**Hydraulic angling snow plow for skid steer loaders**

**Who and why**
- Contractors who clear car parks, paths and yards with a skid steer loader. They need to cast snow left or right without leaving the seat.

**Volume and cost**
- 1,000 a year. Factory cost at most $2,400, for a dealer price of about $4,500.

**Must fit**
- Coupler to ISO 24410: face 1,143 x 483 mm, 45 degree top lip, latch slots 820 mm apart.
- One auxiliary circuit at 179 bar, with 1/2 in flat-face couplers to ISO 16028. No electrical supply.

**Clearing**
- Blade at least 600 mm high.
- Angles at least 25 degrees each way. At full angle it still clears both wheel tracks of a loader 1,500 mm wide.
- Swings against 1.5 kN on a blade end. A full sweep takes 1 to 3 s.
- Follows road camber through 2 degrees each way.
- Working height adjusts by hand through at least 40 mm, in steps of 10 mm or less.
- Must not gouge block paving when it scrapes.

**Abuse**
- On a fixed lip up to 15 mm high, the blade gives way at 1.5 to 4 kN on its edge, clears the lip and returns by itself.
- Catching a kerb with one blade end must not bend the plow.
- Takes a 15 kN push at mid-blade, 10 kN of down pressure, and 3 g while carried.
- Works in salted slush and is stored outdoors.

**Handling**
- At most 400 kg, for small loaders.
- Stands by itself when unhitched.

**Who makes it**
- We are a mid-sized attachment builder with general fabrication, machining and finishing departments. Outside firms supply castings, forgings, pressings, mouldings, heat treatment, plating, springs, rubber and hydraulics.

## Design

**How wide, and what pushes on it**

The wheel tracks set the width. The edge runs 187 mm ahead of the swing pivot, so at 30 degrees its middle moves 94 mm sideways and one end loses reach. A 72 in edge would then reach only 698 mm from the loader's centreline, and the tyres need 750. Even at the 25 degrees that the brief asks for, it would stop just short of them. An 84 in edge, 2,134 mm, reaches 1,067 x cos 30 - 94 = 830 mm. I take that.

The loads are 15 kN on the middle of the blade, 10 kN up through the shoes, 3 g on the carried plow, and a kerb strike on one end. The kerb strike has no number yet. The hydraulics will set it.

**One cylinder to swing it**

Two cylinders, one on each side, would give an even torque. They also double the eyes, seals, pins and hoses, and the cost target rules that out. One double-acting cylinder runs diagonally out through the neck's side and pushes a pin in the swing frame, 301 mm to one side of the pivot.

Its lever runs from 222 mm retracted to 108 mm extended, so the worst case is pulling back from full extension. A 40 mm bore with a 25 mm rod pulls 13.7 kN there, which is 1.4 kN at the blade end and too little. A 50 mm bore with a 32 mm rod pulls 20.7 kN: 20.7 x 0.108 = 2.2 kNm, or 2.1 kN at the end. The swing uses 177 mm of a 186 mm stroke, and steel stops on the neck end it about 4 mm before the piston would bottom. A 1.6 mm orifice in the supply should slow a sweep to about 1.5 s.

Trapped oil holds the angle, so a kerb strike would otherwise go straight into the steel. A bought crossover relief valve opens at 200 bar, where the piston carries 39 kN. A 0.32 l accumulator takes up the oil that the rod displaces and can add 25 bar, which makes it 44 kN. At the longest lever that is 9.8 kNm, or about 9 kN on the blade end. This is my kerb load. I check the barrel at 225 bar too: 22.5 x 50 / (2 x 5) = 113 MPa in its plain wall, against a yield of 355. The port holes can raise that about 3 times, to some 340, so yield and fatigue there have to be worked out.

The frame turns on a 40 mm pin in two bronze bushes. With 44 kN from the cylinder, two thirds of it on the upper bush, the pressure is 29.6 kN / (40 x 52.5) = 14 MPa.

**Giving way at the road**

A rubber edge, 140 x 20 mm, spares the paving and stands 60 mm below the steel skin. Rubber alone won't climb a fixed lip. I could hinge only the bottom strip, but that puts a joint 2 m long, with its own row of springs, down in the slush. Letting the whole blade trip takes two short greased hinges, 240 mm above the road. A push at hinge height doesn't trip the blade, so the loader can still lean on it.

The trip angle follows from the clearance. At 45 degrees the rubber's front corner is only 3 mm off the road. At 52 degrees it is 17 mm off, provided the loader's arms hold the frame's height. On the way the corner's arc dips 16 mm below road level, and the rubber bends.

Two extension springs return the blade, each of 16 mm wire, 102 mm across, with 17 coils and 62 N/mm. Stretched 46 mm, the pair pulls 5.7 kN on a lever of 108 mm, which is 2.6 kN at the edge. The blade hangs forward of its hinges and takes some of that off. I estimate 2.0 kN, or 3.1 kN while the plow's weight rests on the edge.

**Following the road**

A rigid neck on a 2 degree camber would leave 75 mm of daylight under one end. So the neck rocks on a fore-and-aft pin in the mount, 2.6 degrees each way between guide bars. Two rubber buffers centre it, and two bolted retainers keep its back plate on the mount.

For working height, two shoes slide in sleeves behind the blade. Sleeve holes 24 mm apart against stem holes 18 mm apart give nine heights in steps of 6 mm, with a clevis pin and an R-clip that need no tools. The feet are domed ductile-iron castings, pinned on so that they can be changed when worn.

**Steel, and how it is made**

Each millimetre of skin weighs about 13 kg, so I start with 3 mm S355 and support it on seven ribs no more than 362 mm apart. An angle backs the rubber, and a 60 mm box tube stiffens the top. A pressed, curved skin would need a large die that 1,000 a year can't pay for. Five bends on a press brake, all to one radius, give enough curl. Eight M14 bolts clamp the rubber under a flat strip.

Ribs, decks, lugs and mount plates are laser-cut from stock plate. Beams, stems and legs are sawn from stock tube and bar. Parts locate each other by slots and through-holes, which keeps the welding fixtures simple. In the neck and swing frame, the holes for the pivot pin and the cylinder's pins are finished in line after welding, then masked while the steel is powder coated. Those pins are hardened, ground and plated. The cylinder is turned, and its barrel honed after welding. Valve, accumulator, hoses, couplers, seals, fasteners, buffers and the two reflectors are bought.

The neck has 8 mm sides, 10 mm decks and 20 mm noses. The sides open in a throat for the swing frame, and the throat's corners carry both the hanging weight and the down pressure, so I give them haunches with a 70 mm radius.

**Putting it together**

Weldments are coated first. The cylinder is built up and pinned into the neck with the valve. The neck goes on the mount's rock pin and is held by the retainers. The swing frame follows, with its shims and pivot pin. The blade is hoisted in, and its hinge bushes are pushed in from the side. Then the springs are hooked on with their eye bolts run out, and drawn up equally. Hoses come last.

**Checked against the brief**

- Coupler and hydraulic connections: met; face 1,143 x 483 mm, with its lower corners cut only below the latch ledge, lip at 45 degrees, slots 820 mm apart, and ISO 16028 couplers rated at 250 bar against 179, with no electrics.
- Blade height: met, about 618 mm at the clipped ends and 717 mm between them.
- Angle: met, 30 degrees each way.
- Wheel tracks: met, 830 mm against 750 on the short side.
- Swing force: met by calculation, 2.1 kN at the weakest angle. Sweep time: to be tested.
- Camber: met, 2.6 degrees each way.
- Working height: missed with a new edge. The shoes move 48 mm in steps of 6, but only 12 mm of that lifts the edge off the road; the other 36 mm follows its wear. The stem washers must sit 30 mm higher, for 12 + 30 = 42 mm, with one more hole in each stem; their clearance to the mount has to be checked.
- Paving: to be tested.
- Trip: missed by calculation, 14 mm against the 15 mm lip. The edge ends up 17 mm clear if the loader's arms hold the frame's height, but the neck's back plate has 3 mm of play between mount and retainers, which can let the edge sag by about 3 mm. A worn edge clears less still. The hinge ribs' tails must be cut back so that the blade tips farther; how far has to be worked out with the springs, which lose lever as it tips, and with the thicker skin named below, which weighs against them. Its return by itself isn't shown: at full trip the springs' lever is down from 108 to 24 mm, and their pull has to be worked out against the blade's weight. The force, 2.0 to 3.1 kN, is an estimate to be tested. With the eye bolts let right out it falls to 1.2 kN at most, below the target, so that setting is not for normal work.
- Kerb strike: missed by calculation, and to be tested. I estimate 339 MPa at one sharp rib corner under 8 kN on the end rib. That rib is 945 mm from the pivot, so the valve opens only at 9.8 / 0.945 = 10.4 kN there, which takes the corner to 441, past its yield of 355. The corner must be rounded, and its new stress worked out. A blow that draws the rod out also leaves a void in the oil until the next valve command, which lets the blade swing loose; how far has to be worked out. At full swing, a blow on the trailing end goes into the steel stop, and the relief valve can't soften it, so stops and neck have to be worked out for the loader's full push there.
- 15 kN push: to be tested, and it may fall short. My estimates of first local yield in the skin or a shoe sleeve run from 11 to 16 kN. The skin must go to 4 mm, which adds 13 kg, and the sleeves need a thicker wall, which takes a wider tube and longer clevis pins. Both have to be worked out at 15 kN, as a third more skin may lift 11 kN to only 14.7.
- Down pressure and 3 g: to be tested. I estimate 312 and 191 MPa in the haunches, with yield starting at about 11 kN of down pressure.
- Salt and storage: coated, plated and greased; to be tested.
- Mass: estimated a little over 330 kg, and 13 more with the thicker skin; to be weighed.
- Standing unhitched: two shoes and two pinned parking legs carry it; to be tried on uneven ground.
- Cost: not costed, so the $2,400 isn't shown; weldments and bought parts must be priced at 1,000 a year. The single cylinder, the brake-bent skin and stock sections serve it.

The tightest trade-off is the space behind the blade. The spring hooks reach an estimated 915 MPa when tripped, and 977 with the eye bolts fully drawn up, against a limit of 1,050 for 1,400 MPa wire. That leaves 7% on an estimate, and tipping the blade farther takes more of it, so the hooks must be recalculated for the new trip angle. A larger spring won't fit, because at full swing a spring already passes the mount by 6.6 mm. A shoe's stem washer passes it by 5 mm. With all play one way, that washer can rub the paint, so it must be narrower than its present 80 mm. The pivot plate passes the neck's haunches by 2.6 mm. A longer neck would make more room for springs and shoes, but would hang the blade farther ahead of the loader and load the haunches more.

**Still to settle: lip, kerb, push and shoe height**

The model that follows still lacks the changes named above for these four, and the narrower stem washer. All four hold up its release. A parking leg left down will be struck if the blade trips fully at full swing. That stays open too: the legs need a warning decal or a place out of reach, and the model has neither yet.

design.py (build123d, millimetres) builds the pieces and their assembly, and ends with product, the parts list, where each made piece names the folder of its shop programs. Part 1 of 2:

FILE: design.py
"""Hydraulic angling snow plow, 84 in, for a skid steer loader."""
from math import asin, atan2, cos, degrees, dist, hypot, radians, sin, tan

from build123d import *


def step(point, length, lean):
    """The side-view point (y, z) so far from another, along a line that leans back from upright."""
    return point[0] + length * sin(radians(lean)), point[1] + length * cos(radians(lean))


S235, S355, C45, IRON = "mild steel S235", "structural steel S355", "steel C45", "ductile iron"
PIN_STEEL, BRONZE, SPRING_STEEL, RUBBER = "alloy steel 42CrMo4", "phosphor bronze", "spring steel", "rubber NR"
SIDES = (-1, 1)
GAP = 0.3  # play of a pin in holes drilled in line after welding, and of a round part in its cut seat
FIT = 0.6  # play of loose pivots, and of plate or box tube in a cut opening, where it lies against one side

# Cutting edge. Heights run up the lowest facet from the toe.
TOE, LEAN = (-187, 0), 10
EDGE_W, EDGE_H, EDGE_T = 2134, 140, 20
STRIP_L, STRIP_H, STRIP_T = 2094, 45, 6
BOLTS, BOLT_PITCH, BOLT_LINE, BOLT_HOLE = 8, 262, 113, 16
BOLT_XS = [(i - (BOLTS - 1) / 2) * BOLT_PITCH for i in range(BOLTS)]

# Moldboard: length and lean of its five facets and the top flange, at mid-thickness
BOARD_W, BOARD_T, BOARD_R, BOARD_FOOT = 2070, 3, 6, 60
FACETS = [(190, LEAN), (184, -14), (156, -37), (213, -53), (30, 0), (50, 80)]
CREASES = [step(step(TOE, BOARD_FOOT, LEAN), BOARD_T / 2, LEAN + 90)]
for facet in FACETS:
    CREASES.append(step(CREASES[-1], *facet))
CLIP_FROM, LIP_W, FLANGE_W = 115, 1932, 1888
FLANGE_HOLE, FLANGE_HOLE_AT = 12, 27

# Ribs and stiffeners
ANGLE_H, ANGLE_W, ANGLE_T = 80, 40, 6
ANGLE_BOLT = BOARD_FOOT + ANGLE_H - BOLT_LINE
STIFFENER, STIFFENER_WALL, STIFFENER_L, STIFFENER_AT = 60, 4, 1910, 115
RIB_T, RIB_DEPTHS, RIB_XS, RIB_WINDOW, RIB_WINDOW_AT = 8, (75, 75, 42), (-945, 0, 945), 70, (-165, 560)
RIB_PEAK, RIB_FOOT, RIB_HEEL = (-245, 675), 20, 68

# Trip hinges and springs. The blade gives way at 2 kN on the edge, or 3.1 kN while the plow's weight rests on it;
HINGE, HINGE_X, HINGE_RIB_T, TRIP = (-108, 240), 362, 12, 52
HINGE_GAP, HINGE_BOSS_D, HINGE_BOSS_L, HINGE_BORE, HINGE_HOLE, HINGE_NIPPLE = 48, 45, 44, 30, 21, 7
HINGE_SHIM_T = (HINGE_GAP - HINGE_BOSS_L) / 2 - 0.5  # shims take up the side play of the welded forks
ANCHOR, ANCHOR_W, ANCHOR_T, ANCHOR_R, ANCHOR_BACK = (38, 200), 40, 20, 28, 22
PAD_W, PAD_L, PAD_T = 50, 44, 10
SPRING_X, SPRING_LEAN, SPRING_D, SPRING_WIRE, SPRING_COILS, SPRING_FREE, SPRING_L = 463, -29, 102, 16, 17, 358, 404
EYE_BORE, EYE_WIRE, EYE_THREAD, EYE_NECK, EYE_SHANK = 28, 14, 20, 30, 120
TAB_W, TAB_T, TAB_HOLE, JAM_T, TAKE_UP = 65, 15, 22, 10, 8
HOOK_SEAT, HOOK_SAG = (EYE_BORE - SPRING_WIRE) / 2, 1.4
EYE_AT = SPRING_L + HOOK_SEAT
TAB_AT = EYE_AT + EYE_NECK + TAKE_UP + JAM_T

# Shoes and reflectors
SHOE_X, SHOE_Y, STEM_D, STEM_TOP, STEM_WASHER_D, STEM_WASHER_T = 585, -90, 35, 741, 80, 5
FOOT_D, FOOT_SOLE, FOOT_RISE, FOOT_T, FOOT_H, FOOT_BOSS, FOOT_SOCKET, FOOT_CROSS = 130, 66, 26, 20, 54, 48, 35.5, 44
SHOE_RISE, SHOE_DROP, STEM_WASHER_Z = 36, 12, 665
SLEEVE_D, SLEEVE_WALL, SLEEVE_L, SLEEVE_Z, SLEEVE_TOP = 48.3, 6, 100, FOOT_H + SHOE_RISE, STEM_WASHER_Z - SHOE_DROP
CLEVIS_D, CLEVIS_L, CLEVIS_HOLE, CLIP_AT, CLIP_WIRE, SLEEVE_PITCH, STEM_PITCH = 10, 55, 10.5, 50.5, 2.5, 24, 18
CLEVIS_Z = SLEEVE_TOP - SLEEVE_L / 2
SLEEVE_HOLES = [SLEEVE_L / 2 + i * SLEEVE_PITCH for i in (-1, 0, 1)]  # with the stem's holes, nine heights in steps of 6
STEM_HOLES = [CLEVIS_Z - FOOT_T + i * STEM_PITCH for i in range(-3, 3)]
SHOE_RIB_X = SHOE_X + (SLEEVE_D + RIB_T) / 2
REFLECTOR_X, REFLECTOR, REFLECTOR_D, REFLECTOR_RISE = 634, (-140, 664), 58, 43
BRACKET_W, BRACKET_T, BRACKET_R, BRACKET_FRONT, BRACKET_BACK, BRACKET_DROP = 58, 4, 4, 22, 14, 32
BRACKET_LINE = [(-BRACKET_FRONT, -BRACKET_DROP), (-BRACKET_FRONT, -BRACKET_T / 2), (BRACKET_BACK, -BRACKET_T / 2)]

# Neck: it carries the upright pivot at x = y = 0, and is symmetric about NECK_Z
NECK_Z, NECK_HALF, NECK_W, TAPER_Y, TAPER = 470, 202, 326, 160, 30
NECK_TOP = NECK_Z + NECK_HALF
DECK_T, NOSE_T, NOSE_R, NOSE_END = 10, 20, 47, 150
DECK_NOTCH_MOUTH, DECK_NOTCH_FLOOR, DECK_NOTCH_Y = 180, 100, 222  # the way in for the cylinder's base pin
SIDE_T, SIDE_R, THROAT, WINDOW_H, WINDOW_END = 8, 18, 40, 206, 212
HAUNCH_H, HAUNCH_L, HAUNCH_R = 50, 20, 70  # the throat's corners carry the blade's weight and the loader's down pressure
PIVOT_D, PIVOT_BOSS_D, PIVOT_BOSS_H, PIVOT_OUT, CROSS_PIN_D, PIVOT_SHIM_T = 40, 55, 20, 24, 8, 2.5
LIFT_Y, LIFT_T, LIFT_RISE, LIFT_R, LIFT_HOLE = 45, 10, 73, 26, 38
PIVOT_HALF = NECK_HALF + PIVOT_BOSS_H + PIVOT_OUT
PIVOT_CROSS = NECK_HALF + PIVOT_BOSS_H + PIVOT_SHIM_T + FIT + CROSS_PIN_D / 2

# Swing frame
BUSH_D, BUSH_L, BUSH_FLANGE, BUSH_FLANGE_T, BUSH_PRESS, END_PLAY = 50, 50, 60, 2.5, 0.08, 0.5
TUBE_D, TUBE_BORE, THRUST_T = 60, 48, 4  # shims under the frame are chosen to suit the welded neck
FRAME_Z, TUBE_HALF = NECK_Z + THRUST_T / 2, NECK_HALF - NOSE_T - BUSH_FLANGE_T - END_PLAY - THRUST_T / 2
PIVOT_PLATE_T, PIVOT_PLATE = 10, [(138, -82), (128, 15), (25, 45)]
BEAM, BEAM_WALL, TOP_BEAM_L, TOP_BEAM_Y = 60, 4, 1100, -95
LOW_BEAM_W, LOW_BEAM_WALL, LOW_BEAM_Y = 70, 6, -66
TOP_BEAM = TOP_BEAM_Y, FRAME_Z + TUBE_HALF - PIVOT_PLATE_T - BEAM / 2
LOW_BEAM = LOW_BEAM_Y, FRAME_Z - TUBE_HALF + PIVOT_PLATE_T + LOW_BEAM_W / 2
UPRIGHT_T, HINGE_LOBE, ANCHOR_LOBE, UPRIGHT_WINDOW_AT = 8, 30, 36, (-15, 240)
UPRIGHT_IN, FORK_W = HINGE_X - HINGE_GAP / 2 - UPRIGHT_T, HINGE_GAP + 2 * UPRIGHT_T
LOW_BEAM_L, HINGE_BUSH_L = 2 * HINGE_X + FORK_W + 10, FORK_W + 2
SWING, STOP_X, STOP_W, STOP_T = 30, 240, 40, 15  # steel stops end the swing, 4 mm before the stroke does
ROD_PIN, PIN_SLEEVE_D, PIN_SLEEVE_TOP, PIN_CROSS = (301, TOP_BEAM_Y), 38, 670, 10

# Mount: pocket, lip and latch slots to SAE J2513 / ISO 24410
FACE_W, FACE_H, MOUNT_Y, MOUNT_TOP, MOUNT_T = 1143, 483, 300, 702, 8
GUIDE_T, MOUNT_SIDE_T, MOUNT_SIDE_RISE = 12, 10, 11
MOUNT_W, MOUNT_BACK = FACE_W + 2 * GUIDE_T, MOUNT_Y + MOUNT_T
LIP, LIP_H, LIP_T, LIP_LEAN = (MOUNT_BACK, 688), 70, 10, 135
LEDGE, LEDGE_W, LEDGE_T, LEDGE_LEAN = (MOUNT_BACK, 266), 110, 10, 110
SLOT_PITCH, SLOT_L, SLOT_W, SLOT_AT = 820, 90, 45, 55
POCKET_DEPTH, GUIDE_H, NOTCH_X, NOTCH_H = 80, 300, 420, 40
TOP_TUBE_W, TOP_TUBE_H, TOP_TUBE_WALL, VENT_D = 40, 45, 4, 6
GUSSET_XS, GUSSET_T, GUSSET_RISE = (-526, -375, 375, 526), 10, 19
HOOD_W, HOOD_Y, HOOD_T, HOOD_SIDE_T, HOOD_SKIRT, LOBE_R = 640, 200, 6, 8, 90, 42
BUFFER_X, BUFFER_Y, BUFFER_D, BUFFER_H = 118, 200, 50, 25
LOBE_Y = BUFFER_Y + 10
TOP_TUBE_L = (MOUNT_W - HOOD_W) / 2

# Parking legs: they are pinned up for plowing
LEG_X, LEG_Y, LEG_WALL, LEG_L = (MOUNT_W + SLEEVE_D) / 2 + MOUNT_SIDE_T, 368, 4, 340
LEG_SLEEVE_Z, LEG_FOOT_D, LEG_FOOT_T, LEG_DRAIN = MOUNT_TOP - FACE_H, 80, 5, 10
LEG_RISE = LEG_SLEEVE_Z - LEG_FOOT_T
LEG_HOLES, LEG_CROSS = (SLEEVE_L / 2, LEG_RISE + SLEEVE_L / 2), LEG_RISE + SLEEVE_L + CROSS_PIN_D / 2

# Rocking joint between neck and mount, greased at its pin and both wings
ROCK_Z, ROCK_T, ROCK_HALF, ROCK_WINDOW_W, ROCK_WINDOW_H, ROCK_WINDOW_Z = 420, 15, 210, 220, 60, 330
ROCK_PIN_D, ROCK_PIN_L, ROCK_PIN_SEAT, ROCK_PIN_SPIGOT = 57, 24, 40, 5
WING_X, WING_HALF, BAR_X, BAR_W, BAR_T = 240, 115, 245, 50, 18
NIPPLE_D, NIPPLE_CORE, NIPPLE_DEPTH, GREASE_WAY, WING_GREASE_X = 6, 5, 8, 4, 218
RETAINER_W, RETAINER_T, RETAINER_ZS, RETAINER_BOLT = 90, 12, (-80, 0, 80), 14
ROCK_Y, RETAINER_NIPPLE = MOUNT_Y - (BAR_T + ROCK_T) / 2, WING_GREASE_X - BAR_X - BAR_W / 2
ROCK = degrees(asin(BAR_X / hypot(WING_X, WING_HALF)) - atan2(WING_X, WING_HALF))
SIDE_LINE = [(0, ROCK_Y - TAPER_Y), (0, 0), (-TAPER_Y * tan(radians(TAPER)), -TAPER_Y)]

# Cylinder. Lengths run from the base pin
PRESSURE, ORIFICE = 179, 1.6  # the loader's supply in bar; the orifice slows a swing to 1.5 s
BASE_PIN, CYLINDER_Z, CLOSED, STROKE = (12, 255), 525, 346, 186
BORE, BARREL_D, ROD_D, PIN_D, EYE_D, EYE_L = 50, 60, 32, 25, 44, 62
LUG_T, LUG_R, LUG_W, LUG_GAP, ARM_W = 12, 28, 280, EYE_L + 2, 70
CAP_T, CAP_SPIGOT, ROD_THREAD, ROD_THREAD_L = 10, 8, 16, 22
PISTON_AT, PISTON_L, PISTON_RECESS, PISTON_RING_SEAT, RUN = 10, 28, 35, (19.2, 2.7), 0.1
PISTON_LEAD, PISTON_LEAD_ANGLE, PISTON_LEAD_R = 1.3, 20, 0.3  # the O-ring's lead-in, to ISO 3601-2
PISTON_MOUTH = PISTON_RING_SEAT[0] + 2 * PISTON_LEAD * tan(radians(PISTON_LEAD_ANGLE))
PISTON_SEAL_AT, PISTON_SEAL_ROOT, PISTON_GROOVE = 18, 39, 4.2  # ISO 7425-1
PISTON_D, BAND_AT, BAND_ROOT, BAND_GROOVE = BORE - 0.5, 4, 47, 10.2  # only the guide band touches the bore
ROD_SEAL_ROOT, ROD_GROOVE, WIPER_GROOVE, WIPER_LIP = 40, 6.3, 5, 37.5  # ISO 5597 and ISO 6195 type A
GLAND_THREAD, GLAND_PITCH, GLAND_ROOT = 54, 1.5, 51.6
GLAND_NOSE_D, GLAND_NOSE, GLAND_PILOT, GLAND_IN, GLAND_L = 38, 8, 26, 42, 52
RING_AT, RING_GROOVE, RING_ROOT, BACKUP_T, ROD_SEAL_AT, WIPER_AT, RELIEF = 11, 5.5, 45.2, 1.3, 28, 44, 3
SPANNER_D, SPANNER_PCD, SPANNER_DEPTH = 5, 51, 6
PORT_D, PORT_PITCH, PORT_DRILL, PORT_DEPTH = 14.29, 1.411, 12.9, 13  # 9/16-18 UNF, SAE J1926 size 6
PORT_SEAT, PORT_SEAT_DEPTH, PORT_TAPER = 15.7, 2.5, 12
PORT_THROAT = PORT_SEAT - 2 * PORT_SEAT_DEPTH * tan(radians(PORT_TAPER))
PORT_W, PORT_T, PORT_TOP, PORT_HOLE = 26, 25, 48, 6
BARREL_AT = EYE_D / 2 + CAP_T
FLOOR_AT = BARREL_AT + CAP_SPIGOT
GLAND_AT = FLOOR_AT + PISTON_AT + PISTON_L + STROKE
BARREL_L, ROD_L = GLAND_AT + GLAND_IN - BARREL_AT, CLOSED - EYE_D / 2 - FLOOR_AT
BARREL_THREAD_L = GLAND_IN - GLAND_PILOT + RELIEF
PORTS = (FLOOR_AT + 10, GLAND_AT + GLAND_NOSE / 2)
EXTENDED = dist(BASE_PIN, ROD_PIN) - CLOSED
LUG_Z = CYLINDER_Z - LUG_GAP / 2 - LUG_T
PIN_SLEEVE_L = PIN_SLEEVE_TOP - CYLINDER_Z - LUG_GAP / 2
BASE_SHIM_T = 2
BASE_CROSS = LUG_GAP / 2 + LUG_T + BASE_SHIM_T + FIT + CROSS_PIN_D / 2
BASE_PIN_HALF, ROD_PIN_L = LUG_GAP / 2 + LUG_T + 20, PIN_SLEEVE_TOP - LUG_Z + 5

# Cushion valve, between the orifice and the cylinder. A blow on a blade end opens one of its reliefs, and checks
# refill the other chamber. An accumulator on its tank port takes the rod's volume, at 10 to 25 bar
CUSHION, VALVE, VALVE_W, VALVE_H, VALVE_T = 200, (-90, 412), 110, 80, 65
VALVE_PORTS, VALVE_WAY, VALVE_BOLTS, VALVE_BOLT = [(5, -20), (-35, 15)], 45, [(-40, -25), (40, 25)], 8
TANK_PORT, TANK_THREAD, TANK_DEPTH = (38, -15), 18, 12

# Hoses: they leave by the neck's left window for a clamp and a loop on the mount, high above the shoes
HOSE_D, HOSE_BORE, ELBOW_DROP, ELBOW_REACH, ELBOW_TURNS = 17, 8, 22, 55, (147, 35)
CLAMP, CLAMP_L, CLAMP_W, CLAMP_H, CLAMP_PITCH = (-530, 485), 53, 30, 27, 29
CLAMP_BASE_T, CLAMP_BOSS_D, CLAMP_BOSS_H, CLAMP_COVER_T = 5, 12, 6, 3
LOOP_Y, LOOP_WIRE, LOOP_R, LOOP_LEG = 330, 10, 35, 80

UP, DOWN = (Align.CENTER, Align.CENTER, Align.MIN), (Align.CENTER, Align.CENTER, Align.MAX)


def side_view(origin):
    """A plane to sketch in the plow's (y, z), with this point at the piece's origin."""
    return Plane.YZ.shift_origin((0, -origin[0], -origin[1]))


def both_halves(points):
    """An outline from its right half."""
    return points + [(-x, y) for x, y in reversed(points)]


def revolved(*profile):
    """A turned piece about z, from (diameter, height) points."""
    with BuildPart() as piece:
        with BuildSketch(Plane.XZ):
            Polygon(*[(d / 2, z) for d, z in profile], align=None)
        revolve(axis=Axis.Z)
    return piece.part


def ring(outside, bore, height, edge=0):
    with BuildPart() as piece:
        with BuildSketch():
            Circle(outside / 2)
            Circle(bore / 2, mode=Mode.SUBTRACT)
        extrude(amount=height)
        if edge:
            chamfer(piece.edges().filter_by(GeomType.CIRCLE), edge)
    return piece.part


def greased_ring(outside, bore, height, nipple):
    """A chamfered ring with a hole along y for a grease nipple."""
    with BuildPart() as piece:
        add(ring(outside, bore, height, 1))
        with Locations((0, 0, nipple)):
            Cylinder(NIPPLE_D / 2, outside, rotation=(-90, 0, 0), align=UP, mode=Mode.SUBTRACT)
    return piece.part


def box_tube(width, height, wall, length):
    with BuildPart() as tube:
        with BuildSketch(Plane.YZ):
            RectangleRounded(width, height, 2 * wall)
            RectangleRounded(width - 2 * wall, height - 2 * wall, wall, mode=Mode.SUBTRACT)
        extrude(amount=length / 2, both=True)
    return tube.part


def cross_drilled(blank, diameter, *heights):
    """A round piece with holes along x."""
    with BuildPart() as piece:
        add(blank)
        with Locations([(0, 0, z) for z in heights]):
            Cylinder(diameter / 2, 100, rotation=(0, 90, 0), mode=Mode.SUBTRACT)
    return piece.part


def pin(diameter, bottom, top):
    return revolved((0, bottom), (diameter - 4, bottom), (diameter, bottom + 2),
                    (diameter, top - 2), (diameter - 4, top), (0, top))


def sheet_section(line, thickness, radius):
    """The section of a bent sheet, from its middle line and inner radius."""
    with BuildSketch() as section:
        with BuildLine():
            FilletPolyline(*line, radius=radius + thickness / 2)
        trace(line_width=thickness)
    return section.sketch


# ---- Blade

def on_facet(index, along, behind):
    """A side-view point so far up a facet, and so far behind the moldboard's back."""
    lean = FACETS[index][1]
    return step(step(CREASES[index], along, lean), BOARD_T / 2 + behind, lean + 90)


def facet_plane(index):
    return Plane(Pos(0, *HINGE).inverse() * Pos(0, *CREASES[index]) * Rot(90 - FACETS[index][1], 0, 0))


def make_moldboard():
    lip_bend, top_bend = ((BOARD_R + BOARD_T / 2) * tan(radians(FACETS[i + 1][1] - FACETS[i][1]) / 2) for i in (3, 4))
    brow, lip, end = FACETS[3][0], FACETS[4][0], BOARD_W / 2
    with BuildPart() as board:
        with BuildSketch(side_view(HINGE)):
            add(sheet_section(CREASES, BOARD_T, BOARD_R))
        extrude(amount=end, both=True)
        with BuildSketch(facet_plane(3)):  # clipped corners; they cross the bend squarely
            Polygon((end, CLIP_FROM), (end, brow + 20), (LIP_W / 2, brow + 20), (LIP_W / 2, brow - lip_bend), align=None)
            mirror(about=Plane.YZ)
        extrude(amount=15, both=True, mode=Mode.SUBTRACT)
        with BuildSketch(facet_plane(4)):
            Polygon((end, lip_bend), (end, lip + 20), (FLANGE_W / 2, lip + 20), (FLANGE_W / 2, lip - top_bend),
                    (LIP_W / 2, lip_bend), align=None)
            mirror(about=Plane.YZ)
        extrude(amount=FACETS[5][0] + 5, both=True, mode=Mode.SUBTRACT)
        for index, along, hole in (0, BOLT_LINE - BOARD_FOOT, BOLT_HOLE), (5, FLANGE_HOLE_AT, FLANGE_HOLE):
            with BuildSketch(facet_plane(index)), Locations([(x, along) for x in BOLT_XS]):
                Circle(hole / 2)
            extrude(amount=BOARD_T, both=True, mode=Mode.SUBTRACT)
    return board.part


def rib(back, thickness, holes=()):
    """A rib on the moldboard, from the edge angle to the top stiffener; back is its free edge, from the top down."""
    under, over = ANGLE_H - ANGLE_T - FIT, ANGLE_H
    notch = [(RIB_FOOT, ANGLE_W), (RIB_FOOT, ANGLE_T), (under - 6, ANGLE_T), (under, ANGLE_T + 6), (under, ANGLE_W + 1),
             (over, ANGLE_W + 1), (over, -1)]
    front = [*[on_facet(0, *point) for point in notch], *CREASES[1:4],
             on_facet(3, STIFFENER_AT, -1), on_facet(3, STIFFENER_AT, STIFFENER)]
    with BuildPart() as piece:
        with BuildSketch(side_view(HINGE)):
            Polygon(*front, *back, align=None)
            add(sheet_section(CREASES, BOARD_T, BOARD_R), mode=Mode.SUBTRACT)
            for centre, diameter in holes:
                with Locations(centre):
                    Circle(diameter / 2, mode=Mode.SUBTRACT)
        extrude(amount=thickness / 2, both=True)
    return piece.part


def make_plain_rib():
    return rib([*[on_facet(i, 0, depth) for i, depth in zip((3, 2, 1), RIB_DEPTHS)], on_facet(0, ANGLE_H, RIB_HEEL)], RIB_T)

def make_shoe_rib():
    front, top, back = REFLECTOR[0] - BRACKET_FRONT + BRACKET_T, REFLECTOR[1] - BRACKET_T, SHOE_Y + 15
    post = [(front - 12, top - BRACKET_DROP), (front, top - BRACKET_DROP), (front, top - 4), (front + 4, top),
            (REFLECTOR[0] + BRACKET_BACK, top), (REFLECTOR[0] + BRACKET_BACK, SLEEVE_TOP - 5)]
    return rib([RIB_PEAK, *post, (back, SLEEVE_TOP - 5), (back, SLEEVE_Z + 20)], RIB_T, [(RIB_WINDOW_AT, RIB_WINDOW)])


def at_rest(point):
    """Where a side-view point of the tripped blade lies when the blade is upright."""
    return step(HINGE, dist(HINGE, point), degrees(atan2(point[0] - HINGE[0], point[1] - HINGE[1])) + TRIP)


def make_hinge_rib():
    """Its shoulder rests on a pad of the top beam, and its tail meets the spring anchor at full trip."""
    pad, beam = TOP_BEAM_Y - BEAM / 2 - PAD_T, LOW_BEAM_Y - LOW_BEAM_W / 2 - 5
    shoulder = [RIB_PEAK, (pad, TOP_BEAM[1] + PAD_L / 2), (pad, TOP_BEAM[1] - BEAM)]
    waist = [(beam, LOW_BEAM[1] + LOW_BEAM_W), (beam, HINGE[1] + 55), step(HINGE, 55, 70)]
    stop = step(ANCHOR, ANCHOR_T / 2, SPRING_LEAN - 90)
    tail = [at_rest(step(stop, along, SPRING_LEAN)) for along in (5, -ANCHOR_BACK)]
    return rib([*shoulder, *waist, *tail], HINGE_RIB_T, [(HINGE, HINGE_BOSS_D + GAP)])


def make_edge_angle():
    """Its long leg hangs down and backs the rubber."""
    with BuildPart() as angle:
        with BuildSketch(Plane.YZ):
            Rectangle(ANGLE_W, ANGLE_T, align=Align.MIN)
            Rectangle(ANGLE_T, ANGLE_H, align=Align.MIN)
        extrude(amount=BOARD_W / 2, both=True)
        with Locations(Plane.XZ), Locations([(x, ANGLE_BOLT) for x in BOLT_XS]):
            Hole(BOLT_HOLE / 2)
    return angle.part


def make_top_stiffener():
    return box_tube(STIFFENER, STIFFENER, STIFFENER_WALL, STIFFENER_L)


def make_rubber_edge():
    """The strip has plies of fabric in it"""
    with BuildPart() as edge:
        Box(EDGE_W, EDGE_H, EDGE_T, align=(Align.CENTER, Align.MIN, Align.MIN))
        with Locations([(x, BOLT_LINE) for x in BOLT_XS]):
            Hole(BOLT_HOLE / 2)
    return edge.part


def make_clamp_strip():
    with BuildPart() as strip:
        Box(STRIP_L, STRIP_H, STRIP_T)
        with Locations([(x, 0) for x in BOLT_XS]):
            Hole(BOLT_HOLE / 2)
    return strip.part


def make_hinge_boss():
    return greased_ring(HINGE_BOSS_D, HINGE_BORE, HINGE_BOSS_L, HINGE_NIPPLE)


def make_hinge_bush():
    """A hollow pin, pushed through uprights and boss once the blade hangs in place; the hinge bolt keeps it there."""
    return ring(HINGE_BORE - FIT, HINGE_HOLE, HINGE_BUSH_L, 1)


def make_spring_tab():
    start, end = HINGE_X + HINGE_RIB_T / 2, SHOE_RIB_X - RIB_T / 2
    with BuildPart() as tab:
        with Locations((start - SPRING_X, 0)):
            Box(end - start, TAB_W, TAB_T, align=(Align.MIN, Align.CENTER, Align.MIN))
        Hole(TAB_HOLE / 2)
    return tab.part


def make_trip_spring():
    """An extension spring, close wound, with a half loop hooked in the anchor and one in the eye bolt."""
    return ring(SPRING_D, SPRING_D - 2 * SPRING_WIRE, SPRING_L)


def make_shoe_sleeve():
    return cross_drilled(ring(SLEEVE_D, SLEEVE_D - 2 * SLEEVE_WALL, SLEEVE_L), CLEVIS_HOLE, *SLEEVE_HOLES)


def make_shoe_stem():
    with BuildPart() as stem:
        Cylinder(STEM_D / 2, STEM_TOP - FOOT_T, align=UP)
    return cross_drilled(cross_drilled(stem.part, CLEVIS_HOLE, *STEM_HOLES), CROSS_PIN_D, FOOT_CROSS - FOOT_T)


def foot_casting():
    with BuildPart() as foot:
        add(revolved((0, 0), (FOOT_SOLE, 0), (FOOT_D, FOOT_RISE), (FOOT_D - 0.4, FOOT_RISE + 6), (FOOT_BOSS + 2, FOOT_RISE + 7),
                     (FOOT_BOSS, FOOT_H), (0, FOOT_H)))
        rings = foot.edges().filter_by(GeomType.CIRCLE).sort_by(Axis.Z)
        fillet(rings[0], 20)
        fillet(rings[3], 4)
    return foot.part


def make_shoe_foot():
    """A mushroom that rides up a lip of 25 mm from any side. It is pinned on its stem, and changed when worn."""
    with BuildPart() as foot:
        add(foot_casting())
        with Locations((0, 0, FOOT_H)):
            Hole(FOOT_SOCKET / 2, FOOT_H - FOOT_T)
    return cross_drilled(foot.part, CROSS_PIN_D, FOOT_CROSS)


def make_stem_washer():
    """Welded on the stem, which hangs by it while its pin is out."""
    return ring(STEM_WASHER_D, STEM_D + GAP, STEM_WASHER_T)


def make_reflector_bracket():
    with BuildPart() as bracket:
        with BuildSketch(Plane.YZ):
            add(sheet_section(BRACKET_LINE, BRACKET_T, BRACKET_R))
        extrude(amount=BRACKET_W / 2, both=True)
        Hole(6.6 / 2)
    return bracket.part


# ---- Swing frame

def make_top_beam():
    with BuildPart() as beam:
        add(box_tube(BEAM, BEAM, BEAM_WALL, TOP_BEAM_L))
        with Locations((ROD_PIN[0], 0)):
            Hole(PIN_SLEEVE_D / 2)
    return beam.part


def make_lower_beam():
    return box_tube(LOW_BEAM_W, LOW_BEAM_W, LOW_BEAM_WALL, LOW_BEAM_L)


def make_upright():
    slot, top = step(ANCHOR, -ANCHOR_BACK, SPRING_LEAN), TOP_BEAM[1] - BEAM / 2
    with BuildPart() as upright:
        with BuildSketch(side_view(HINGE)):
            for centre, radius in (HINGE, HINGE_LOBE), (slot, ANCHOR_LOBE):
                with Locations(centre):
                    Circle(radius)
            with Locations((TOP_BEAM_Y, top)):
                Rectangle(BEAM, top - LOW_BEAM[1], align=(Align.CENTER, Align.MAX))
            make_hull()
            with Locations(step(LOW_BEAM, FIT / 2, 90)):
                RectangleRounded(LOW_BEAM_W + FIT, LOW_BEAM_W + FIT, 2 * LOW_BEAM_WALL, mode=Mode.SUBTRACT)
            with Locations(step(slot, -FIT / 2, SPRING_LEAN)):
                Rectangle(ANCHOR_T + FIT, ANCHOR_W + FIT, -SPRING_LEAN, mode=Mode.SUBTRACT)
            for centre, diameter in (HINGE, HINGE_BORE), (UPRIGHT_WINDOW_AT, RIB_WINDOW):
                with Locations(centre):
                    Circle(diameter / 2, mode=Mode.SUBTRACT)
        extrude(amount=UPRIGHT_T / 2, both=True)
    return upright.part


def make_stop_pad():
    """It spreads the blow of a hinge rib or a swing stop over the whole face of a beam."""
    with BuildPart() as pad:
        Box(PAD_W, PAD_L, PAD_T, align=UP)
    return pad.part


def make_spring_anchor():
    """A tongue through both uprights, with an eye for the spring's hook."""
    with BuildPart() as anchor:
        with BuildSketch(Plane.XZ):
            with Locations((0, -ANCHOR_BACK)):
                Rectangle(SPRING_X - UPRIGHT_IN + 8, ANCHOR_W, align=(Align.MAX, Align.CENTER))
                Circle(ANCHOR_W / 2)
            with Locations((0, HOOK_SAG - HOOK_SEAT)):
                Circle(ANCHOR_R)
                Circle(EYE_BORE / 2, mode=Mode.SUBTRACT)
        extrude(amount=ANCHOR_T / 2, both=True)
    return anchor.part


def make_pivot_plate():
    with BuildPart() as plate:
        with BuildSketch() as outline:
            Polygon(*both_halves(PIVOT_PLATE), align=None)
            fillet(outline.vertices(), 6)
        extrude(amount=PIVOT_PLATE_T)
        Hole((TUBE_D + GAP) / 2)
    return plate.part


def make_pivot_tube():
    with BuildPart() as tube:
        Cylinder(TUBE_D / 2, 2 * TUBE_HALF)
        with Locations(Plane.XY.offset(TUBE_HALF), Plane.YX.offset(TUBE_HALF)):
            CounterBoreHole(TUBE_BORE / 2, BUSH_D / 2, BUSH_L + 2)
        Cylinder(NIPPLE_D / 2, TUBE_D, rotation=(0, -90, 0), align=UP, mode=Mode.SUBTRACT)
    return tube.part


def make_pivot_bush():
    seat = BUSH_D + BUSH_PRESS
    return revolved((PIVOT_D, -BUSH_L), (seat - 1, -BUSH_L), (seat, 2 - BUSH_L), (seat, 0), (BUSH_FLANGE, 0),
                    (BUSH_FLANGE, BUSH_FLANGE_T), (PIVOT_D, BUSH_FLANGE_T))


def make_cylinder_arm(bore=PIN_D):
    knee, front, back = ROD_PIN[0] - 60, ROD_PIN[1] - ARM_W / 2, ROD_PIN[1] + ARM_W / 2
    with BuildPart() as arm:
        with BuildSketch():
            Polygon((-10, -22), (knee, front), (UPRIGHT_IN, front), (UPRIGHT_IN, back), (knee, back), (10, 22), align=None)
            Circle(TUBE_D / 2, mode=Mode.SUBTRACT)
        extrude(amount=LUG_T)
        with Locations(ROD_PIN):
            Hole(bore / 2)
    return arm.part


def make_pin_sleeve():
    return cross_drilled(ring(PIN_SLEEVE_D - GAP, PIN_D, PIN_SLEEVE_L, 1), CROSS_PIN_D, PIN_SLEEVE_L - PIN_CROSS)


def make_pivot_pin():
    return cross_drilled(pin(PIVOT_D - GAP, -PIVOT_HALF, PIVOT_HALF), CROSS_PIN_D, -PIVOT_CROSS, PIVOT_CROSS)


def make_base_pin():
    return cross_drilled(pin(PIN_D - GAP, -BASE_PIN_HALF, BASE_PIN_HALF), CROSS_PIN_D, -BASE_CROSS, BASE_CROSS)


def make_rod_pin():
    return cross_drilled(pin(PIN_D - GAP, -ROD_PIN_L, 0), CROSS_PIN_D, -PIN_CROSS)


# ---- Neck

def make_deck():
    """Its two ears are welded to the rock plate, and carry the pivot's side load into it."""
    front = NECK_W / 2 - TAPER_Y * tan(radians(TAPER))
    ear = [(NECK_W / 2, ROCK_Y), (DECK_NOTCH_MOUTH / 2, ROCK_Y), (DECK_NOTCH_FLOOR / 2, DECK_NOTCH_Y)]
    with BuildPart() as deck:
        with BuildSketch():
            Polygon(*both_halves([(front, 0), (NECK_W / 2, TAPER_Y), *ear]), align=None)
            Rectangle(2 * NOSE_R + FIT, 2 * NOSE_END, mode=Mode.SUBTRACT)
        extrude(amount=-DECK_T)
    return deck.part


def make_nose(bore=PIVOT_D):
    with BuildPart() as nose:
        with BuildSketch():
            Circle(NOSE_R)
            Rectangle(2 * NOSE_R, NOSE_END, align=(Align.CENTER, Align.MIN))
        extrude(amount=-NOSE_T)
        Hole(bore / 2)
    return nose.part


def make_neck_side():
    half, skirt = NECK_HALF - DECK_T, NECK_HALF - NOSE_T
    taper = Plane((0, 0, 0), x_dir=(0, 0, 1), z_dir=(cos(radians(TAPER)), -sin(radians(TAPER)), 0))
    with BuildPart() as side:
        with BuildSketch():
            add(sheet_section(SIDE_LINE, SIDE_T, SIDE_R))
        extrude(amount=half, both=True)
        with BuildSketch(taper) as throat:  # room for the swing frame
            Polygon(*both_halves([(skirt - HAUNCH_H, THROAT), (skirt, THROAT + HAUNCH_L), (skirt, 2 * TAPER_Y)]), align=None)
            fillet(throat.vertices().group_by(Axis.Y)[1], HAUNCH_R)
            fillet(throat.vertices().group_by(Axis.Y)[0], 12)
        extrude(amount=SIDE_T, both=True, mode=Mode.SUBTRACT)
        with BuildSketch(Plane.YZ), Locations((WINDOW_END - TAPER_Y, 0)):  # window for the cylinder
            RectangleRounded(WINDOW_END, WINDOW_H, 20, align=(Align.MAX, Align.CENTER))
        extrude(amount=NECK_W, both=True, mode=Mode.SUBTRACT)
    return side.part


def make_swing_stop():
    """It lies against the neck's side and the rock plate, and meets a pad of the lower beam squarely."""
    reach = LOW_BEAM_Y + LOW_BEAM_W / 2 + PAD_T
    face = [step(step((0, 0), reach, -SWING), STOP_X + s * STOP_W / 2, 90 - SWING) for s in SIDES]
    side = [((NECK_W - SIDE_T) / 2 + x, TAPER_Y + y) for x, y in SIDE_LINE]
    with BuildPart() as stop:
        with BuildSketch() as outline:
            Polygon(*face, (face[1][0], TAPER_Y), (NECK_W / 2 + 30, ROCK_Y), *side[:2], step(side[1], -20, TAPER), align=None)
            add(sheet_section(side, SIDE_T, SIDE_R), mode=Mode.SUBTRACT)
        extrude(outline.faces().sort_by(SortBy.AREA)[-1], amount=STOP_T / 2, both=True)
    return stop.part


def make_rock_plate(tapped=True):
    with BuildPart() as plate:
        with BuildSketch(Plane.XZ):
            with Locations((0, NECK_Z - ROCK_Z)):
                RectangleRounded(NECK_W, 2 * ROCK_HALF, 12)
            Rectangle(2 * WING_X, 2 * WING_HALF)
            Circle(ROCK_PIN_D / 2, mode=Mode.SUBTRACT)
            with Locations([(s * WING_GREASE_X, 0) for s in SIDES]):  # grease passes to the back face
                Circle(ROCK_T / 2, mode=Mode.SUBTRACT)
            with Locations((0, ROCK_WINDOW_Z - ROCK_Z)):
                RectangleRounded(ROCK_WINDOW_W, ROCK_WINDOW_H, 20, mode=Mode.SUBTRACT)
        extrude(amount=-ROCK_T)
        if tapped:
            with Locations(Plane.XZ), Locations((VALVE[0], VALVE[1] - ROCK_Z)), Locations(VALVE_BOLTS):
                Hole(VALVE_BOLT / 2)
    return plate.part


def make_cylinder_lug(bore=PIN_D):
    """An eye on a rib that stiffens the rock plate."""
    with BuildPart() as lug:
        with BuildSketch():
            Circle(LUG_R)
            with Locations((-BASE_PIN[0], 0)):
                Rectangle(LUG_W, ROCK_Y - BASE_PIN[1], align=(Align.CENTER, Align.MIN))
        extrude(amount=LUG_T)
        Hole(bore / 2)
    return lug.part


def make_lifting_eye():
    foot = NOSE_R - 1
    side = atan2(LIFT_RISE, foot) + asin(LIFT_R / hypot(LIFT_RISE, foot))
    with BuildPart() as eye:
        with BuildSketch(Plane.XZ) as outline:
            Polygon((-foot, 0), (foot, 0), (0, foot * tan(side)), align=None)
            fillet(outline.vertices().sort_by(Axis.Y)[-1], LIFT_R)
            with Locations((0, LIFT_RISE)):
                Circle(LIFT_HOLE / 2, mode=Mode.SUBTRACT)
        extrude(amount=LIFT_T / 2, both=True)
    return eye.part


def make_pivot_boss():
    return ring(PIVOT_BOSS_D, PIVOT_D, PIVOT_BOSS_H, 1)


# ---- Mount

def make_mount_plate():
    with BuildPart() as plate:
        with BuildSketch(Plane.XZ):
            notch = [(NOTCH_X + 30, NOTCH_H - FACE_H), (NOTCH_X, -FACE_H)]  # clears the tripped shoe at full swing
            Polygon(*both_halves([(MOUNT_W / 2, 0), (MOUNT_W / 2, NOTCH_H - FACE_H), *notch][::-1]), align=None)
            with Locations((0, ROCK_Z - MOUNT_TOP)):
                Circle((ROCK_PIN_SEAT + GAP) / 2, mode=Mode.SUBTRACT)
        extrude(amount=-MOUNT_T)
    return plate.part


def make_mount_side():
    front, back, top = -TOP_TUBE_W - 5, MOUNT_T + POCKET_DEPTH, MOUNT_SIDE_RISE
    with BuildPart() as side:
        with BuildSketch(Plane.YZ) as outline:
            relief = [(front, -150), (-4, -180), (-4, -FACE_H)]  # clears the hoses
            Polygon(*relief, (back + 30, -FACE_H), (back + 30, 40 - FACE_H), (back, 80 - FACE_H), (back, -60),
                    (back - 60 - top, top), (front, top), align=None)
            fillet(outline.vertices(), 8)
        extrude(amount=MOUNT_SIDE_T / 2, both=True)
    return side.part


def make_side_guide():
    with BuildPart() as guide:
        with BuildSketch(Plane.YZ) as outline:
            Rectangle(POCKET_DEPTH - 15, GUIDE_H, align=(Align.MIN, Align.CENTER))
            chamfer(outline.vertices().group_by(Axis.X)[-1], 30)
        extrude(amount=GUIDE_T / 2, both=True)
    return guide.part


def make_top_tube():
    with BuildPart() as tube:
        add(box_tube(TOP_TUBE_W, TOP_TUBE_H, TOP_TUBE_WALL, TOP_TUBE_L))
        Cylinder(VENT_D / 2, TOP_TUBE_H, align=DOWN, mode=Mode.SUBTRACT)  # vent and drain
    return tube.part


def make_top_lip():
    with BuildPart() as lip:
        Box(MOUNT_W, LIP_H, LIP_T, align=(Align.CENTER, Align.MIN, Align.MIN))
    return lip.part


def make_latch_ledge():
    with BuildPart() as ledge:
        with BuildSketch():
            Rectangle(MOUNT_W, LEDGE_W, align=(Align.CENTER, Align.MIN))
            with Locations([(s * SLOT_PITCH / 2, SLOT_AT) for s in SIDES]):
                RectangleRounded(SLOT_L, SLOT_W, 8, mode=Mode.SUBTRACT)
        extrude(amount=LEDGE_T)
    return ledge.part


def make_lip_gusset():
    root = step(LIP, LIP_T, LIP_LEAN - 90)
    tip, top = step(root, LIP_H - 8, LIP_LEAN), MOUNT_TOP + GUSSET_RISE
    with BuildPart() as gusset:
        with BuildSketch(side_view((MOUNT_Y, MOUNT_TOP))):
            Polygon((MOUNT_Y - 32, MOUNT_TOP), (MOUNT_BACK, MOUNT_TOP), tip, step(tip, 12, LIP_LEAN - 90),
                    (MOUNT_BACK + 15, top), (MOUNT_Y - 22, top), align=None)
        extrude(amount=GUSSET_T / 2, both=True)
    return gusset.part

def make_hood_top():
    with BuildPart() as top:
        with BuildSketch():
            Rectangle(HOOD_W - 2 * HOOD_SIDE_T, MOUNT_Y - HOOD_Y, align=(Align.CENTER, Align.MAX))
            with Locations([(s * BUFFER_X, LOBE_Y - MOUNT_Y) for s in SIDES]):
                Circle(LOBE_R)
        extrude(amount=-HOOD_T)
        with Locations([(s * BUFFER_X, BUFFER_Y - MOUNT_Y) for s in SIDES]):
            Hole(9 / 2)
    return top.part


def make_hood_side():
    front, low = HOOD_Y - MOUNT_Y, -60
    with BuildPart() as side:
        with BuildSketch(Plane.YZ):
            Polygon((0, 0), (front, 0), (front, -HOOD_SKIRT), (low, -HOOD_SKIRT - 60), (low, 220 - FACE_H),
                    (-15, 120 - FACE_H), (-15, -FACE_H), (0, -FACE_H), align=None)
        extrude(amount=HOOD_SIDE_T / 2, both=True)
    return side.part


def make_rock_pin():
    """Its spigot is plug-welded from behind, below the face of the mount plate."""
    d = ROCK_PIN_D - FIT
    with BuildPart() as piece:
        add(revolved((0, -ROCK_PIN_SPIGOT), (ROCK_PIN_SEAT, -ROCK_PIN_SPIGOT), (ROCK_PIN_SEAT, 0), (d, 0),
                     (d, ROCK_PIN_L - 2), (d - 4, ROCK_PIN_L), (0, ROCK_PIN_L)))
        with Locations((0, 0, ROCK_PIN_L)):
            CounterBoreHole(NIPPLE_CORE / 2, NIPPLE_D / 2, NIPPLE_DEPTH, ROCK_PIN_L - BAR_T / 2 + GREASE_WAY)
        with Locations((0, 0, BAR_T / 2)):
            Cylinder(GREASE_WAY / 2, d, rotation=(0, 90, 0), align=UP, mode=Mode.SUBTRACT)
    return piece.part


def make_guide_bar():
    with BuildPart() as bar:
        Box(BAR_W, 2 * WING_HALF, BAR_T, align=UP)
        with Locations([(0, z) for z in RETAINER_ZS]):
            Hole(RETAINER_BOLT / 2)
    return bar.part


def make_retainer(tapped=True):
    with BuildPart() as retainer:
        with BuildSketch(), Locations((BAR_W / 2, 0)):
            RectangleRounded(RETAINER_W, 2 * WING_HALF, 6, align=(Align.MAX, Align.CENTER))
        extrude(amount=RETAINER_T)
        with Locations([(0, z) for z in RETAINER_ZS]):
            Hole(RETAINER_BOLT / 2 + 1)
        if tapped:
            with Locations((RETAINER_NIPPLE, 0)):
                Hole(NIPPLE_D / 2)
    return retainer.part


def make_parking_leg():
    return cross_drilled(cross_drilled(ring(STEM_D, STEM_D - 2 * LEG_WALL, LEG_L), CLEVIS_HOLE, *LEG_HOLES), CROSS_PIN_D, LEG_CROSS)


def make_parking_foot():
    return ring(LEG_FOOT_D, LEG_DRAIN, LEG_FOOT_T)


def make_hose_loop():
    with BuildPart() as loop:
        with BuildLine() as path:
            Line((-LOOP_R, 0), (-LOOP_R, LOOP_LEG))
            CenterArc((0, LOOP_LEG), LOOP_R, 180, -180)
            Line((LOOP_R, LOOP_LEG), (LOOP_R, 0))
        with BuildSketch(Plane.XZ), Locations((-LOOP_R, 0)):
            Circle(LOOP_WIRE / 2)
        sweep(path=path.wire())
    return loop.part


# ---- Cylinder

def make_barrel():
    thread = BARREL_L - BARREL_THREAD_L
    with BuildPart() as barrel:
        add(revolved((BORE, 0), (BARREL_D, 0), (BARREL_D, BARREL_L), (GLAND_THREAD, BARREL_L), (GLAND_THREAD, thread),
                     (BORE + 1.5, thread), (BORE, thread - 2)))
        with Locations([(0, 0, z - BARREL_AT) for z in PORTS]):
            Cylinder(PORT_HOLE / 2, BARREL_D, rotation=(0, 90, 0), align=UP, mode=Mode.SUBTRACT)
    return barrel.part


def make_cap():
    spigot, top = BORE - GAP, CAP_T + CAP_SPIGOT
    return revolved((0, 0), (BARREL_D, 0), (BARREL_D, CAP_T - 3), (BARREL_D - 6, CAP_T), (spigot, CAP_T),
                    (spigot, top - 1), (spigot - 2, top), (0, top))


def make_cylinder_eye():
    return greased_ring(EYE_D, PIN_D, EYE_L, EYE_L / 2)


def saddle(top):
    with BuildPart() as block:
        with BuildSketch(Plane.XZ):
            Rectangle(PORT_W, top, align=(Align.CENTER, Align.MIN))
            Circle(BARREL_D / 2, mode=Mode.SUBTRACT)
        extrude(amount=PORT_T / 2, both=True)
    return block.part


def port(depth):
    """The hollow of a port, down from its sealing face: the O-ring's taper, the thread and the tap drill."""
    return revolved((0, 0), (PORT_SEAT, 0), (PORT_THROAT, -PORT_SEAT_DEPTH), (PORT_D, -PORT_SEAT_DEPTH), (PORT_D, -PORT_DEPTH),
                    (PORT_DRILL, -PORT_DEPTH), (PORT_DRILL, -depth), (0, -depth))


def make_port_block():
    with BuildPart() as block:
        add(saddle(PORT_TOP))
        with Locations((0, 0, PORT_TOP)):
            add(port(PORT_TOP), mode=Mode.SUBTRACT)
    return block.part


def make_rod():
    d, shoulder = ROD_D - RUN, PISTON_AT + PISTON_L
    return revolved((0, 0), (ROD_THREAD - 3, 0), (ROD_THREAD, 1.5), (ROD_THREAD, shoulder), (d - 2, shoulder),
                    (d, shoulder + 3), (d, ROD_L), (0, ROD_L))


def make_piston():
    d, root, recess, band = PISTON_D, PISTON_SEAL_ROOT, ROD_THREAD_L - PISTON_AT, BAND_AT + BAND_GROOVE
    seal, bore, (seat, depth) = PISTON_SEAL_AT + PISTON_GROOVE, ROD_THREAD + RUN, PISTON_RING_SEAT
    profile = [(bore, recess), (PISTON_RECESS, recess), (PISTON_RECESS, 0), (d - 2, 0), (d, 1),
               (d, BAND_AT), (BAND_ROOT, BAND_AT), (BAND_ROOT, band), (d, band),
               (d, PISTON_SEAL_AT), (root, PISTON_SEAL_AT), (root, seal), (d, seal), (d, PISTON_L),
               (PISTON_MOUTH, PISTON_L), (seat, PISTON_L - PISTON_LEAD), (seat, PISTON_L - depth), (bore, PISTON_L - depth)]
    with BuildPart() as piston:
        with BuildSketch(Plane.XZ) as section:
            Polygon(*[(across / 2, z) for across, z in profile], align=None)
            lead_in = section.edges().sort_by_distance((seat / 2, PISTON_L))[0]
            fillet(lead_in.vertices(), PISTON_LEAD_R)
        revolve(axis=Axis.Z)
    return piston.part


def make_gland():
    """Screwed home against the barrel's end, with thread locker."""
    d, root, seal, wiper = BORE - RUN, ROD_SEAL_ROOT, ROD_SEAL_AT + ROD_GROOVE, WIPER_AT + WIPER_GROOVE
    outside = [(GLAND_NOSE_D, 0), (GLAND_NOSE_D, GLAND_NOSE), (d, GLAND_NOSE), (d, RING_AT), (RING_ROOT, RING_AT),
               (RING_ROOT, RING_AT + RING_GROOVE), (d, RING_AT + RING_GROOVE), (d, GLAND_PILOT), (GLAND_ROOT, GLAND_PILOT),
               (GLAND_THREAD, GLAND_PILOT + 1.2), (GLAND_THREAD, GLAND_IN - RELIEF), (GLAND_ROOT, GLAND_IN - RELIEF),
               (GLAND_ROOT, GLAND_IN), (BARREL_D, GLAND_IN), (BARREL_D, GLAND_L)]
    inside = [(WIPER_LIP, GLAND_L), (WIPER_LIP, wiper), (root, wiper), (root, WIPER_AT), (ROD_D, WIPER_AT),
              (ROD_D, seal), (root, seal), (root, ROD_SEAL_AT), (ROD_D, ROD_SEAL_AT), (ROD_D, 0)]
    with BuildPart() as gland:
        add(revolved(*outside, *inside))
        with Locations((0, 0, GLAND_L)), PolarLocations(SPANNER_PCD / 2, 2):
            Hole(SPANNER_D / 2, SPANNER_DEPTH)
    return gland.part


# ---- Bought parts

FLATS = {6: 10, 8: 13, 14: 21, 16: 24, 20: 30}
HEAD = {8: 5.3, 14: 8.8, 20: 12.5}
NUT = {6: 5.2, 8: 6.8, 14: 12.8, 16: 14.8, 20: 18}
WASHER = {8: (16, 8.4, 1.6), 14: (28, 15, 2.5), 20: (37, 21, 3)}
LOCK_WASHER = {8: (13.5, 8.7, 2.5), 14: (30.7, 15.2, 3.4)}


def hexagon(flats, height):
    with BuildPart() as head:
        with BuildSketch():
            RegularPolygon(flats / 2, 6, major_radius=False)
        extrude(amount=height)
    return head.part


def make_bolt(size, length):
    with BuildPart() as bolt:
        add(hexagon(FLATS[size], HEAD[size]))
        Cylinder(size / 2, length, align=DOWN)
    return bolt.part


def make_nut(size, height=None, lock=False):
    with BuildPart() as nut:
        add(hexagon(FLATS[size], height or NUT[size]))
        if lock:
            Cylinder(0.45 * FLATS[size], NUT[size] + 0.3 * size, align=UP)
        Hole(size / 2)
    return nut.part


def make_cross_pin(length):
    with BuildPart() as piece:
        Cylinder(CROSS_PIN_D / 2, length, rotation=(0, 90, 0))
        Cylinder(CROSS_PIN_D / 2 - 1.5, length, rotation=(0, 90, 0), mode=Mode.SUBTRACT)
    return piece.part


def make_o_ring(bore, cord):
    with BuildPart() as piece:
        Torus((bore + cord) / 2, cord / 2)
    return piece.part


def make_seal(seat, lip, width):
    """A seal at its free size, from its seat to its lip."""
    return revolved((seat, -width / 2), (lip, -width / 4), (lip, width / 4), (seat, width / 2))


def make_eye_bolt():
    with BuildPart() as bolt:
        Torus((EYE_BORE + EYE_WIRE) / 2, EYE_WIRE / 2, rotation=(90, 0, 0))
        with Locations((0, 0, EYE_SHANK)):
            Cylinder(EYE_THREAD / 2, EYE_SHANK - EYE_BORE / 2 - 5, align=DOWN)
    return bolt.part


def make_clevis_pin():
    blank = revolved((0, -CLEVIS_L), (CLEVIS_D - 2, -CLEVIS_L), (CLEVIS_D, 2 - CLEVIS_L), (CLEVIS_D, 0), (18, 0), (18, 4), (0, 4))
    return cross_drilled(blank, 3.2, -CLIP_AT)


def make_r_clip():
    """One leg runs through the pin, and the wave of the other snaps over it."""
    crest = 0, (CLEVIS_D + CLIP_WIRE) / 2 / sin(radians(70))
    wave = step(crest, 10, 110), crest, step(crest, 7, -110)
    with BuildPart() as clip:
        with BuildLine():
            path = FilletPolyline((-15, 0), (38, 0), (38, 16), (24, 16), *wave, (-15, 9), radius=6)
        with BuildSketch(Plane(path @ 0, z_dir=path % 0)):
            Circle(CLIP_WIRE / 2)
        sweep()
    return clip.part


def make_reflector():
    with BuildPart() as housing:
        Box(37, 20, 5, align=UP)
        Box(37, 8, REFLECTOR_RISE, align=(Align.CENTER, Align.MIN, Align.MIN))
        with Locations((0, 0, REFLECTOR_RISE)):
            Cylinder(REFLECTOR_D / 2, 10, rotation=(-90, 0, 0), align=UP)
        Cylinder(6 / 2, 16, align=DOWN)
    return housing.part


def make_reflector_lens():
    return revolved((0, 0), (REFLECTOR_D - 1, 0), (REFLECTOR_D - 1, 3), (REFLECTOR_D - 4, 5), (0, 5))


def make_buffer():
    return revolved((0, -BUFFER_H), (BUFFER_D, -BUFFER_H), (BUFFER_D, -2), (0, -2))


def make_buffer_stud():
    return revolved((0, -2), (BUFFER_D, -2), (BUFFER_D, 0), (8, 0), (8, 18), (0, 18))


def make_tube_plug(side, wall):
    shank = side - 2 * wall + 0.08
    with BuildPart() as plug:
        with BuildSketch():
            RectangleRounded(side, side, 2 * wall)
        extrude(amount=3)
        with BuildSketch():
            RectangleRounded(shank, shank, wall)
        extrude(amount=-20)
    return plug.part


def make_leg_plug():
    shank = STEM_D - 2 * LEG_WALL + 0.08
    return revolved((0, -12), (shank, -12), (shank, 0), (STEM_D, 0), (STEM_D, 3), (0, 3))


def make_nipple():
    with BuildPart() as nipple:
        add(revolved((0, -5), (NIPPLE_D, -5), (NIPPLE_D, 3), (4.5, 5), (6.5, 7.5), (4, 10), (0, 10)))
        add(hexagon(7, 3))
    return nipple.part


def make_elbow(orifice):
    """The stud points down, the hose leaves along x."""
    with BuildPart() as elbow:
        add(hexagon(19, 8))
        add(revolved((0, -10), (PORT_D, -10), (PORT_D, -PORT_SEAT_DEPTH), (12, -PORT_SEAT_DEPTH), (12, 0), (PORT_D, 0),
                     (PORT_D, ELBOW_DROP), (0, ELBOW_DROP)))
        with Locations(Location((-9, 0, ELBOW_DROP), (0, 90, 0))):
            Cylinder(10, ELBOW_REACH + 9, align=UP)
        with Locations((0, 0, ELBOW_DROP)):
            Cylinder(orifice / 2, ELBOW_DROP + 10, align=DOWN, mode=Mode.SUBTRACT)
            Cylinder(HOSE_BORE / 2, ELBOW_REACH, rotation=(0, 90, 0), align=UP, mode=Mode.SUBTRACT)
    return elbow.part


def valve_ports():
    """For the cap end and the rod end: the port to the loader in the valve's front, and the port to the cylinder in its top."""
    return [(Pos(x, y, VALVE_T) * Rot(0, 0, 170), Pos(x, VALVE_H / 2, VALVE_WAY) * Rot(-90, 0, -90)) for x, y in VALVE_PORTS]


def make_cushion_valve():
    """Both lines pass through it."""
    with BuildPart() as valve:
        Box(VALVE_W, VALVE_H, VALVE_T, align=UP)
        with Locations(Plane.XZ.offset(VALVE_H / 2)), Locations([(x, VALVE_T / 2) for x in (0, 35)]):
            add(hexagon(22, 30))
        for (front, top), (_, y) in zip(valve_ports(), VALVE_PORTS):
            add(front * port(VALVE_T - VALVE_WAY + 4), mode=Mode.SUBTRACT)
            add(top * port(VALVE_H / 2 - y + 4), mode=Mode.SUBTRACT)
        with Locations((0, 0, VALVE_T)):
            with Locations(TANK_PORT):
                Hole(TANK_THREAD / 2, TANK_DEPTH + 3)
            with Locations(VALVE_BOLTS):
                Hole(9 / 2)
    return valve.part


def make_accumulator():
    with BuildPart() as shell:
        with Locations((0, 0, 35)):
            Cylinder(90 / 2, 90, align=UP)
        fillet(shell.edges().filter_by(GeomType.CIRCLE), 30)
        add(hexagon(24, 35))
        Cylinder(TANK_THREAD / 2, TANK_DEPTH, align=DOWN)
    return shell.part


def make_cap_screw(size, length):
    with BuildPart() as screw:
        Cylinder(13 / 2, size, align=UP)
        Cylinder(size / 2, length, align=DOWN)
    return screw.part
